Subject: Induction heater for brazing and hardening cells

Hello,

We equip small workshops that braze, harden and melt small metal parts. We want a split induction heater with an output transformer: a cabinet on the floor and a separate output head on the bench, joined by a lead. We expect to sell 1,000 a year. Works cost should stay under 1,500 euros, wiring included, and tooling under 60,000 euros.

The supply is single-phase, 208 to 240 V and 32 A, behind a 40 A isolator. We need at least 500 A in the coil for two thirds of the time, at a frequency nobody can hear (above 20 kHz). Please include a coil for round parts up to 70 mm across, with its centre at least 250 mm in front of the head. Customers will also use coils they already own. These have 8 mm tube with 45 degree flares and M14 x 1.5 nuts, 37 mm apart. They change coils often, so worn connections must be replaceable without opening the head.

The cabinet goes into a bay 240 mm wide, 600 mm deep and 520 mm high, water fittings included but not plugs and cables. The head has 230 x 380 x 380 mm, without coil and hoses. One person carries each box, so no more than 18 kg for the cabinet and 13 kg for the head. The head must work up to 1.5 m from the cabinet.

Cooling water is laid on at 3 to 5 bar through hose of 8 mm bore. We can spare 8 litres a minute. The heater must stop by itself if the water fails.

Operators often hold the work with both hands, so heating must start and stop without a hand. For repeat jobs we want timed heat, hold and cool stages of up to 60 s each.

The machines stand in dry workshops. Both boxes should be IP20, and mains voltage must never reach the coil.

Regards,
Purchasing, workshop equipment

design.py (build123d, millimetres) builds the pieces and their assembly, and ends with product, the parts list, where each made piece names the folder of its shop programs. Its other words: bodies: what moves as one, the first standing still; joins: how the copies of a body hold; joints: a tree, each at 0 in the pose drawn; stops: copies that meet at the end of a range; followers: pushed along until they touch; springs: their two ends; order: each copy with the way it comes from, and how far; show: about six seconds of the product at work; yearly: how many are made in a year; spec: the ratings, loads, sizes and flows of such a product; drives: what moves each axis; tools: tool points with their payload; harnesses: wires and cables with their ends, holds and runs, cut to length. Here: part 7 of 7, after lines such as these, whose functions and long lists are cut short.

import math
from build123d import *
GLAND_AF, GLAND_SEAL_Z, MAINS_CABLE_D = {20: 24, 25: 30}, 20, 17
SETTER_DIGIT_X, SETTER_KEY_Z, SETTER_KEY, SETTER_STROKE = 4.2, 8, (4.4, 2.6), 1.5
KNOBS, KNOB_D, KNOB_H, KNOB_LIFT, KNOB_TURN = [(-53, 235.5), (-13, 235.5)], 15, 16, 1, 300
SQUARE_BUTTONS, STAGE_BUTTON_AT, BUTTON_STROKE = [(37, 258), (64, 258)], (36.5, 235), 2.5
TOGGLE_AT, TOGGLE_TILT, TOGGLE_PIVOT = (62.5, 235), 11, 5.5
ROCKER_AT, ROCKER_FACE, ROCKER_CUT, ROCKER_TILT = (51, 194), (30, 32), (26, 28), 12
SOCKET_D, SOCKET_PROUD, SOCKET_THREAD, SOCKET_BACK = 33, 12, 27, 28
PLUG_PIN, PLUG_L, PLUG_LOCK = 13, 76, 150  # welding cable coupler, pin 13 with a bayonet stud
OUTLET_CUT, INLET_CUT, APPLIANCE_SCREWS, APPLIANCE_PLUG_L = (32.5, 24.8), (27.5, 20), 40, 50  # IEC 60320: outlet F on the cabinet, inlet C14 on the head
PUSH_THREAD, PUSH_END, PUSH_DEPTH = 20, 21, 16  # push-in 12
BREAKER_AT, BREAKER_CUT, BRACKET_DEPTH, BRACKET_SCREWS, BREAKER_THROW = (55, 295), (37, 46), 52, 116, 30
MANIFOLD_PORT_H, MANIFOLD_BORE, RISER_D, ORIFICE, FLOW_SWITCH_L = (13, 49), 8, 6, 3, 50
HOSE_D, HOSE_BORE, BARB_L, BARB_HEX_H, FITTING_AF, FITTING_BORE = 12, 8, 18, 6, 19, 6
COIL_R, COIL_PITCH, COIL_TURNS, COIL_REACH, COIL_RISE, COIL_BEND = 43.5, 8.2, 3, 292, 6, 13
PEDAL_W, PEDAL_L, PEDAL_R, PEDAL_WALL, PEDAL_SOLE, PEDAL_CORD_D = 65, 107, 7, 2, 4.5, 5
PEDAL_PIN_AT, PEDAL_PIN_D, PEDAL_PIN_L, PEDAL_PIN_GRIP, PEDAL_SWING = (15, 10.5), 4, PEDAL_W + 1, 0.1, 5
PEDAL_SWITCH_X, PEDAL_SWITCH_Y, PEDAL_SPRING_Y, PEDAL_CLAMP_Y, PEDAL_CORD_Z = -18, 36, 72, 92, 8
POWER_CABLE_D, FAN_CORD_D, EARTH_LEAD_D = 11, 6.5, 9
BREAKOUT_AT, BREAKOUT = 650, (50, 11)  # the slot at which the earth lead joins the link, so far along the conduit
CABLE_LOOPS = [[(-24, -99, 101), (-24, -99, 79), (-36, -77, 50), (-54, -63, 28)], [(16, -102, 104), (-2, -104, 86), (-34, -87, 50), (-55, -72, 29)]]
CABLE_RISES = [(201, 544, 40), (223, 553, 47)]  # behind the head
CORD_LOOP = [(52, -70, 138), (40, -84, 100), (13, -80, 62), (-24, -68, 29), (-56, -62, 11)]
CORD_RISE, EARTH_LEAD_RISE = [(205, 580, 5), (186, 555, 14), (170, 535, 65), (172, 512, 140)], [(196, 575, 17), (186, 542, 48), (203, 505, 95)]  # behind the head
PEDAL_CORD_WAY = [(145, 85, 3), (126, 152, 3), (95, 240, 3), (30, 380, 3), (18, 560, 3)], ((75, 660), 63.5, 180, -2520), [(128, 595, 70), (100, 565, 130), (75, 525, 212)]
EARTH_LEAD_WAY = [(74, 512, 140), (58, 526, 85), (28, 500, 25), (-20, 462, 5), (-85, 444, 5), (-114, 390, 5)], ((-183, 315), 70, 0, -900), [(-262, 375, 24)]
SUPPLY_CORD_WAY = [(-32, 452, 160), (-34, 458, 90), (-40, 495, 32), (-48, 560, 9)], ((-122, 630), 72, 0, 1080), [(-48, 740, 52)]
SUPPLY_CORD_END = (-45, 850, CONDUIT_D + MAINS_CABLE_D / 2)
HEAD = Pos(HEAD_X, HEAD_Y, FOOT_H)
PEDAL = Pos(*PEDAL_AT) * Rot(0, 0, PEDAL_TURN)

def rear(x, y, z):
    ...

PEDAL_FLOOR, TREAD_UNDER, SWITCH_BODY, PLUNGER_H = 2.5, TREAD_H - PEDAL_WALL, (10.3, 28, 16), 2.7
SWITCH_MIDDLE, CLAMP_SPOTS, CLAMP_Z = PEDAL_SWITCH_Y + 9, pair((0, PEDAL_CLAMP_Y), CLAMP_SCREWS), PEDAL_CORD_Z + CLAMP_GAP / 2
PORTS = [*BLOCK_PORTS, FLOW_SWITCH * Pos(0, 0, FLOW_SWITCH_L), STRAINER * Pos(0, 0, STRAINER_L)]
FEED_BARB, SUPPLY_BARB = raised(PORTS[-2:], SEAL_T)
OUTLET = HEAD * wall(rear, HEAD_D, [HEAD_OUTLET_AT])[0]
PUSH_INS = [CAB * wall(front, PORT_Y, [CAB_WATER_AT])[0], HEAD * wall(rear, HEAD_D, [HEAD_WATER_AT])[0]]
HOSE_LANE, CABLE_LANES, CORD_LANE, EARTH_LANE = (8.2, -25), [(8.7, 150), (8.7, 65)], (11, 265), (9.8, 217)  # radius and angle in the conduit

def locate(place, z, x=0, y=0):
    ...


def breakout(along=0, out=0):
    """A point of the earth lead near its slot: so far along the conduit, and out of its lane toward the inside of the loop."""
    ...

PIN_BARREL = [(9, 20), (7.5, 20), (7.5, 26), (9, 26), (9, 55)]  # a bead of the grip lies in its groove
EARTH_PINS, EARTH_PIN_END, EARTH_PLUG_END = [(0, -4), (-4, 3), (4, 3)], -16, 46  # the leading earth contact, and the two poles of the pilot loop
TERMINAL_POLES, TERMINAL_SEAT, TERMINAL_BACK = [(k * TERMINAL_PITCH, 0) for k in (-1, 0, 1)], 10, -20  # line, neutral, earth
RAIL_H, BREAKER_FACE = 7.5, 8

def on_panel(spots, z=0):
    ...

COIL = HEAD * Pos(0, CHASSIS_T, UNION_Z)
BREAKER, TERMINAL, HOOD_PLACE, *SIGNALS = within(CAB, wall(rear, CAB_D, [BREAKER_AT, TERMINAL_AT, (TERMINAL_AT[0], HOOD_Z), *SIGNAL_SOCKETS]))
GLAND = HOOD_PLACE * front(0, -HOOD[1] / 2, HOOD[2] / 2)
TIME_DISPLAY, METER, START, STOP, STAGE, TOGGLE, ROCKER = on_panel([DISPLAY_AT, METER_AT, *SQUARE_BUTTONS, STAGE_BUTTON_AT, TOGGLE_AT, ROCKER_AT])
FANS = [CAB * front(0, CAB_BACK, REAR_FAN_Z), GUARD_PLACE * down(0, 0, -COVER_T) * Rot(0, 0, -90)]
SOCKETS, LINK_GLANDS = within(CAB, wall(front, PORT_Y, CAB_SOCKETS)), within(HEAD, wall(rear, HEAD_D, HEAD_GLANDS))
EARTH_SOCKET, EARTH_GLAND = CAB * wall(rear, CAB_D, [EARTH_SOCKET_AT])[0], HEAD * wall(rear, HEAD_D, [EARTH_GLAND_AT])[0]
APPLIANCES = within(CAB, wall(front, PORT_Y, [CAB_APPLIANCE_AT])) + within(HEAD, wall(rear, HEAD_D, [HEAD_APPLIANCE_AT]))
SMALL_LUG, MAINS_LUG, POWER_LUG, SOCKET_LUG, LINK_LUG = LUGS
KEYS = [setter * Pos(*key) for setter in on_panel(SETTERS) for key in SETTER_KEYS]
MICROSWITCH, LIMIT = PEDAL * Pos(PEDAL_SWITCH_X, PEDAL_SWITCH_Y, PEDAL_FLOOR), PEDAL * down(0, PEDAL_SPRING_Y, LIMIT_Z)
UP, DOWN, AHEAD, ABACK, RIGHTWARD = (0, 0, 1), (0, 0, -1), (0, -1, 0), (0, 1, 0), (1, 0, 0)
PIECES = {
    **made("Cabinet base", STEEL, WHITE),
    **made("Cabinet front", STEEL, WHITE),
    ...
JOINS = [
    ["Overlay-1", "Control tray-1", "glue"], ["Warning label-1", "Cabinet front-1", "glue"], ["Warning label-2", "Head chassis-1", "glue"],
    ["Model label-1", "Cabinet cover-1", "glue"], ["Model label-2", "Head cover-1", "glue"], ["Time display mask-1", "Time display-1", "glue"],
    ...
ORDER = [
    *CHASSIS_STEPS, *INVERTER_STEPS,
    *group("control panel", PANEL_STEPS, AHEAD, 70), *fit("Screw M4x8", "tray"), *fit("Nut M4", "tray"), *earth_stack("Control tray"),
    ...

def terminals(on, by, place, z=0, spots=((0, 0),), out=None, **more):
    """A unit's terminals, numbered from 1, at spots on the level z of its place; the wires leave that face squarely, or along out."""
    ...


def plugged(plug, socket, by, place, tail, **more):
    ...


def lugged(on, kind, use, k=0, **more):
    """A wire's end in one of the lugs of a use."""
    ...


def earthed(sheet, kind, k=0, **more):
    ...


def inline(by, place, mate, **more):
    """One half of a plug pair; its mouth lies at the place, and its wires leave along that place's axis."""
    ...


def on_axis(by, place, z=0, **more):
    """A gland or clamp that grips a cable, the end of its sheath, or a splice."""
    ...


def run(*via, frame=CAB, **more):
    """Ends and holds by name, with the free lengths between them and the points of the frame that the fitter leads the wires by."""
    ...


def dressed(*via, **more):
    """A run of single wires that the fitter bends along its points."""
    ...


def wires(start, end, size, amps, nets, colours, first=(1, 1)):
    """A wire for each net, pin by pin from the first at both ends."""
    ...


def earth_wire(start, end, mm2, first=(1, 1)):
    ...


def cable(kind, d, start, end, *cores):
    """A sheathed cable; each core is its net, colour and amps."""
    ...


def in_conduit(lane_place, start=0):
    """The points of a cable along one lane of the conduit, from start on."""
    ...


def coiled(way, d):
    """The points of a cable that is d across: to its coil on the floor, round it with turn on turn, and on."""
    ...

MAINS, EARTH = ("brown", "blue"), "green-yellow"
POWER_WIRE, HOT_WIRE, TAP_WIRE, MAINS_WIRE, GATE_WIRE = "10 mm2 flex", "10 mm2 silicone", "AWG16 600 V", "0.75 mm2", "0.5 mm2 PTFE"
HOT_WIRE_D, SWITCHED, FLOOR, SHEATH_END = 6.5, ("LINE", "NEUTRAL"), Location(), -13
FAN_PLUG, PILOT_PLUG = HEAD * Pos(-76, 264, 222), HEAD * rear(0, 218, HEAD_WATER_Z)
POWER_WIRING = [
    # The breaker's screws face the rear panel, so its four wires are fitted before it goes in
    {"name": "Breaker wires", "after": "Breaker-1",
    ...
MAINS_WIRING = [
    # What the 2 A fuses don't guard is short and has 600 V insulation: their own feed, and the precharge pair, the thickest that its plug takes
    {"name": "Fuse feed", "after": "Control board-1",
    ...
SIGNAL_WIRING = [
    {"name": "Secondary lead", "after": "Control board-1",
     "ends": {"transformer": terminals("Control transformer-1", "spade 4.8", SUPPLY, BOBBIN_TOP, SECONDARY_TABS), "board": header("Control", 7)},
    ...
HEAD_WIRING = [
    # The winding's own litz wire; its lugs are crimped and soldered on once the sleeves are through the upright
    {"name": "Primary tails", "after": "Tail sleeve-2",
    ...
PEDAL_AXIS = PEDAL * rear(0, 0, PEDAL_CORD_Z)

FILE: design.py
OUTSIDE_WIRING = [
    # Plugs at the cabinet, and glands in the head, so that no pin is live when it is bare. The earth lead has more slack than the rest, so that it is the last to go taut
    {"name": "Link", "after": "Conduit-1",
     "ends": {**{f"plug {k}": plugged(f"Plug pin-{k}", f"Socket contact-{k}", "screw", place, PIN_BARREL[-1][1]) for k, place in enumerate(SOCKETS, 1)},
              **{f"post {k + 1}": lugged(f"Bank bar-{k + 1}", LINK_LUG, "link", k, fitted_in_place=True) for k in (0, 1)},
              "fan plug": plugged("Appliance plug-1", "Appliance plug-1", "mould", APPLIANCES[0], APPLIANCE_PLUG_L),
              "fan connector": plugged("Appliance connector-1", "Appliance inlet-1", "C13", APPLIANCES[1], APPLIANCE_PLUG_L),
              "earth plug": plugged("Earth plug-1", "Earth socket-1", "solder", EARTH_SOCKET, EARTH_PLUG_END), "sheath": on_axis("strip", EARTH_GLAND, SHEATH_END),
              "stud": earthed("head bond", MAINS_LUG, fitted_in_place=True), "pilot": inline("Micro-Fit 2", PILOT_PLUG, "Protector leads.plug", fitted_in_place=True)},
     "holds": {**{f"grip {k}": on_axis(f"Power plug-{k}", place, SOCKET_PROUD + PLUG_L - 3, after=f"Power plug-{k}") for k, place in enumerate(SOCKETS, 1)},
               **{f"gland {k}": on_axis(f"Link gland-{k}", place, GLAND_SEAL_Z) for k, place in enumerate(LINK_GLANDS, 1)}, "earth gland": on_axis("Earth gland-1", EARTH_GLAND, GLAND_SEAL_Z)},
     "runs": [*[{**run(f"grip {k + 1}", length, *CABLE_LOOPS[k], *in_conduit(CABLE_LANES[k]), CABLE_RISES[k], f"gland {k + 1}", frame=FLOOR), "in": "Conduit-1"} for k, length in enumerate((1840, 1920))],
              *[run(*via) for k in (1, 2) for via in ((f"plug {k}", 30, f"grip {k}"), (f"gland {k}", 37, f"post {k}"))],
              {**run("fan plug", 2035, *CORD_LOOP, *in_conduit(CORD_LANE), *CORD_RISE, "fan connector", frame=FLOOR), "in": "Conduit-1"},
              {**run("earth plug", 2785, *coiled(EARTH_LEAD_WAY, EARTH_LEAD_D), breakout(-25, 17), breakout(0, 6), *in_conduit(EARTH_LANE, BREAKOUT_AT + 35), *EARTH_LEAD_RISE, "earth gland", frame=FLOOR), "in": "Conduit-1"},
              run("earth gland", GLAND_SEAL_Z - SHEATH_END, "sheath", 38, "pilot"), run("sheath", 90, (4, 246, 94), (24, 256, 109), "stud", frame=HEAD)],
     "cables": [*[cable("1x25 welding cable", POWER_CABLE_D, f"plug {k}", f"post {k}", (f"OUT{k}", "black", 50)) for k in (1, 2)],
                cable("3x0.75 cable", FAN_CORD_D, "fan plug", "fan connector", ("LINE", "brown", 0.12), ("NEUTRAL", "blue", 0.12), ("PE", EARTH, 0)),
                cable("1x6 + 2x0.5 cable", EARTH_LEAD_D, "earth plug", "sheath", ("PILOT", "white 0.5 mm2", 0.01), ("GND", "black 0.5 mm2", 0.01), ("PE", f"{EARTH} 6 mm2", 0))],
     "wires": [*wires("sheath", "pilot", "0.5 mm2", 0.01, ("PILOT", "GND"), ("white", "black")), *earth_wire("sheath", "stud", 6, (3, 1))]},
    {"name": "Pedal cord", "after": "Pedal switch-1",
     "ends": {"plug": plugged("Signal plug-1", "Signal socket-1", "solder", SIGNALS[0], 36), "sheath": on_axis("strip", PEDAL_AXIS, PEDAL_CLAMP_Y - 6, on="Pedal base-1"),
              "switch": terminals("Pedal switch-1", "spade 4.8", MICROSWITCH * rear(0, SWITCH_MIDDLE - PEDAL_SWITCH_Y, 0.25), SWITCH_BODY[1] / 2, [(0, 6), (0, 11)])},
     "holds": {"clamp": on_axis("Cord clamp-1", PEDAL_AXIS, PEDAL_CLAMP_Y, after="Cord clamp-1")},
     "runs": [run("clamp", 4000, locate(PEDAL_AXIS, PEDAL_L + 4), *coiled(PEDAL_CORD_WAY, PEDAL_CORD_D), "plug", frame=FLOOR), run("clamp", 6, "sheath"),
              dressed("sheath", 27, (-9, 82, 10), "switch", frame=PEDAL)],
     "cables": [cable("2x0.5 cable", PEDAL_CORD_D, "plug", "sheath", ("PEDAL_CONTACT", "red", 0.01), ("GND", "black", 0.01))],
     "wires": wires("sheath", "switch", "0.5 mm2", 0.01, ("PEDAL_CONTACT", "GND"), ("red", "black"))},
    # Two metres of rubber cable, coiled behind the cabinet; the installer takes its open end to the isolator
    {"name": "Supply cord", "after": "Model label-1",
     "ends": {**{name: terminals("Mains terminal-1", "ring M5", TERMINAL, TERMINAL_SEAT, poles, DOWN, row=list(ABACK))
                 for name, poles in (("live", TERMINAL_POLES[:2]), ("earth", TERMINAL_POLES[2:]))},
              "sheath": on_axis("strip", GLAND, SHEATH_END), "isolator": {"by": "open", "at": list(SUPPLY_CORD_END), "out": list(AHEAD)}},
     "holds": {"gland": on_axis("Mains gland-1", GLAND, GLAND_SEAL_Z, after="@hood")},
     "runs": [run("live", 52, "sheath", GLAND_SEAL_Z - SHEATH_END, "gland", 2000, *coiled(SUPPLY_CORD_WAY, MAINS_CABLE_D), "isolator", frame=FLOOR), run("sheath", 60, (-50, 456, 272), "earth")],
     "cables": [cable("3x10 cable", MAINS_CABLE_D, "isolator", "sheath", ("L", "brown", 32), ("N", "blue", 32), ("PE", EARTH, 0))],
     "wires": [*wires("sheath", "live", POWER_WIRE, 32, "LN", MAINS), *earth_wire("sheath", "earth", 10, (3, 1))]},
]


# ---------------------------------------------------------------- the product


def hinge(name, place, axis, **more):
    return {"name": name, "type": "hinge", "on": "frame", "moves": name, "at": list(place.position), "axis": list(axis.direction), **more}


def press_key(name, place, stroke):
    return {"name": name, "type": "slide", "on": "frame", "moves": name, "at": list(place.position), "axis": list(-place.z_axis.direction), "range": [0, stroke]}


KEY_NAMES = [f"{stage} time {digit} {step}" for stage in ("heat", "retain", "cool") for digit in ("tens", "units") for step in ("up", "down")]
KNOB_NAMES, BUTTON_NAMES, FAN_NAMES = ("heat power", "retain power"), ("start", "stop"), ("cabinet fan", "head fan")
INLET_MOUTH, HEAD_MOUTH = (list(locate(place, BARB_HEX_H + BARB_L - 1)) for place in (SUPPLY_BARB, OUTLET))

product = {
    "name": "Split induction heater with transformer head",
    "yearly": 1000,
    "pieces": PIECES,
    # The setters' wheels step round inside their bought switches, and flare nuts, plugs and release rings move only for fitting; all stand with the frame
    "bodies": {
        "frame": ["Cabinet base-1"], "pedal": ["Pedal tread-1", "Limit screw-1", "Limit sleeve-1", "Washer M3-1"], "pedal switch": ["Pedal plunger-1"],
        "stage": ["Stage plunger-1", "Stage button-1"], "mode": ["Mode lever-1"], "control power": ["Power rocker-1"], "breaker": ["Breaker lever-1"],
        **{name: [f"{piece}-{k}" for piece in ("Knob", "Knob bush", "Set screw", "Potentiometer shaft")] for k, name in enumerate(KNOB_NAMES, 1)},
        **{name: [f"{piece}-{k}"] for piece, names in (("Square button", BUTTON_NAMES), ("Fan rotor", FAN_NAMES), ("Setter key", KEY_NAMES)) for k, name in enumerate(names, 1)},
    },
    "joins": JOINS,
    "joints": [
        hinge("pedal", PEDAL * Pos(0, *PEDAL_PIN_AT), -PEDAL.x_axis, range=[0, PEDAL_SWING]),
        press_key("pedal switch", MICROSWITCH, 2.2),
        *[hinge(name, place, -place.z_axis, range=[-KNOB_TURN / 2, KNOB_TURN / 2], holds_by=[f"Potentiometer-{k}", f"Potentiometer shaft-{k}"])
          for k, (name, place) in enumerate(zip(KNOB_NAMES, on_panel(KNOBS)), 1)],
        *[press_key(name, place, BUTTON_STROKE) for name, place in zip((*BUTTON_NAMES, "stage"), on_panel([*SQUARE_BUTTONS, STAGE_BUTTON_AT]))],
        *[press_key(name, place, SETTER_STROKE) for name, place in zip(KEY_NAMES, KEYS)],
        hinge("mode", TOGGLE * Pos(0, 0, TOGGLE_PIVOT), -TOGGLE.x_axis, range=[0, 2 * TOGGLE_TILT], holds_by=["Mode switch-1", "Mode lever-1"]),
        hinge("control power", ROCKER, -ROCKER.x_axis, range=[0, 2 * ROCKER_TILT], holds_by=["Power switch-1", "Power rocker-1"]),
        hinge("breaker", BREAKER * Pos(0, 0, BREAKER_FACE - 3), -BREAKER.x_axis, range=[0, 2 * BREAKER_THROW], holds_by=["Breaker-1", "Breaker lever-1"]),
        *[hinge(name, place, place.z_axis) for name, place in zip(FAN_NAMES, FANS)],
    ],
    "stops": [{"joint": "pedal", "at": at, "between": [name, "Pedal base-1"]} for at, name in ((0, "Washer M3-1"), (PEDAL_SWING, "Pedal tread-1"))],
    "followers": [{"joint": "pedal switch", "between": ["Pedal plunger-1", "Pedal tread-1"], "toward": -1}],
    "springs": [{"copy": "Pedal spring-1", "from": ["frame", list(locate(PEDAL, PEDAL_FLOOR, 0, PEDAL_SPRING_Y))], "to": ["pedal", list(locate(PEDAL, TREAD_UNDER, 0, PEDAL_SPRING_Y))]}],
    # Each fan's shaded-pole motor turns its rotor directly at 2,600 rpm.
    "drives": [{"joint": name, "by": [f"Fan frame-{k}", f"Fan rotor-{k}"], "rated": 0.015, "peak": 0.02, "speed": 2600 * 6, "brake": False} for k, name in enumerate(FAN_NAMES, 1)],
    # The work is held inside the coil without touching it, so the coil carries no load.
    "tools": [{"on": "Work coil-1", "at": list(locate(COIL, COIL_RISE - COIL_TURNS * COIL_PITCH / 2, 0, -COIL_REACH)), "payload_kg": 0}],
    # Mains, 230 V 32 A: the supply cord through the gland to the rear terminals, 40 A breaker, contactor, line choke, rectifier (POWER_WIRING).
    # Earth: from the terminals to the rear panel, shelf, cold plate and connector plate, and by a lead in the link to the head; from these to tray, fan cord and fans.
    # The secondary floats behind double insulation: the winding's jacket, and the liners with their discs or the tails' sleeves. With half of the bank in each lead, the winding's ends
    # swing against each other, 950 V at most to earth, and their currents into the secondary cancel: a touch on one leg draws under 9 mA at 30 kHz.
    # Direct current, 325 V peak: bus bars from the rectifier to capacitors, bleed resistor, snubbers and both IGBT modules.
    # Output, 50 A at 30 to 80 kHz: IGBT modules, current transformer, sockets, link (OUTSIDE_WIRING), the bank's two halves, primary; the secondary gives the coil 600 A at up to 150 V.
    # With this coil the primary has 135 to 180 microhenries, by the work in it, and resonates with the bank's 160 nF at 30 to 35 kHz.
    # Control mains, 230 V 0.4 A: a 2 A fuse in each pole, rocker and control board, and from there the control transformer, the cabinet's fan, by the link's cord the head's fan,
    # and through the board's relays the precharge and the contactor's coil (MAINS_WIRING, HEAD_WIRING).
    # Low voltage, 18 V behind a 1.6 A fuse: the control board feeds driver board, timer board and meter, and reads knobs, pedal, remote input, both current transformers, the bank's
    # protectors (by the earth lead's pilot cores, so that it also trips without that lead), thermal, pressure and flow switch;
    # setters, start, stop (a contact that opens), stage and mode go to the timer board (SIGNAL_WIRING).
    # The contactor closes, after the precharge, only when heat is asked for. Stop, every trip, an open link and 10 s of rest block the gate drive and open it.
    # The frequency rises to hold the output at the knob's setting, and the mains under 32 A.
    "harnesses": POWER_WIRING + MAINS_WIRING + SIGNAL_WIRING + HEAD_WIRING + OUTSIDE_WIRING,
    "order": ORDER,
    "show": [
        {"move": {"breaker": 2 * BREAKER_THROW, "control power": 2 * ROCKER_TILT}, "seconds": 0.6},
        {"move": {"heat power": 130, "retain power": -70, "cabinet fan": 720, "head fan": 720}, "seconds": 1, "steady": True},
        {"move": {"pedal": PEDAL_SWING, "cabinet fan": 1260, "head fan": 1260}, "seconds": 0.6, "steady": True},
        {"light": True, "seconds": 0.4},
        {"move": {"heat power": -40, "cabinet fan": 2520, "head fan": 2520}, "seconds": 1.4, "steady": True},
        {"move": {"pedal": 0, "mode": 2 * TOGGLE_TILT, KEY_NAMES[2]: SETTER_STROKE, "cabinet fan": 3060, "head fan": 3060}, "seconds": 0.6, "steady": True},
        {"move": {"start": BUTTON_STROKE, KEY_NAMES[2]: 0, "cabinet fan": 3600, "head fan": 3600}, "seconds": 0.6, "steady": True},
        {"move": {"start": 0, "stop": BUTTON_STROKE, "cabinet fan": 4140, "head fan": 4140}, "seconds": 0.6, "steady": True},
        {"move": {"stop": 0, "cabinet fan": 4500, "head fan": 4500}, "seconds": 0.4, "steady": True},
    ],
    "spec": {
        "size": [None, None, 457],  # the cabinet with feet and handle
        "grams": 27200,
        "volts": 230, "watts": 7000, "ip": 20,  # the boxes with the link plugged in; the coil's legs are bare, with up to 150 V between them
        "mates": [["Push-in fitting-1", "push-in 12", list(locate(PUSH_INS[0], PUSH_END)), list(AHEAD)], ["Push-in fitting-2", "push-in 12", list(locate(PUSH_INS[1], PUSH_END)), list(ABACK)],
                  ["Strainer-1", "G1/4 port", list(PORTS[-1].position), list(ABACK)], ["Manifold-1", "G1/4 port", list(PORTS[2].position), list(AHEAD)], ["Hose barb-1", "G1/4 male"]],
        # One stream: strainer, cold plate, manifold, flow switch, link, one jacket, coil, the other jacket, outlet
        "flows": [{"of": "water", "bar": 5, "in": INLET_MOUTH, "out": HEAD_MOUTH, "bore": ORIFICE}],
        "loads": [{"on": "Carry handle-1", "newtons": 160, "way": list(UP)}, {"on": "Bar handle-1", "newtons": 130, "way": list(UP)}],  # each box's whole weight on one handle
        "work": [{"drive": "pedal", "by": "foot", "out": "pedal switch", "travel": 1.5, "newtons": 2}],
    },
}
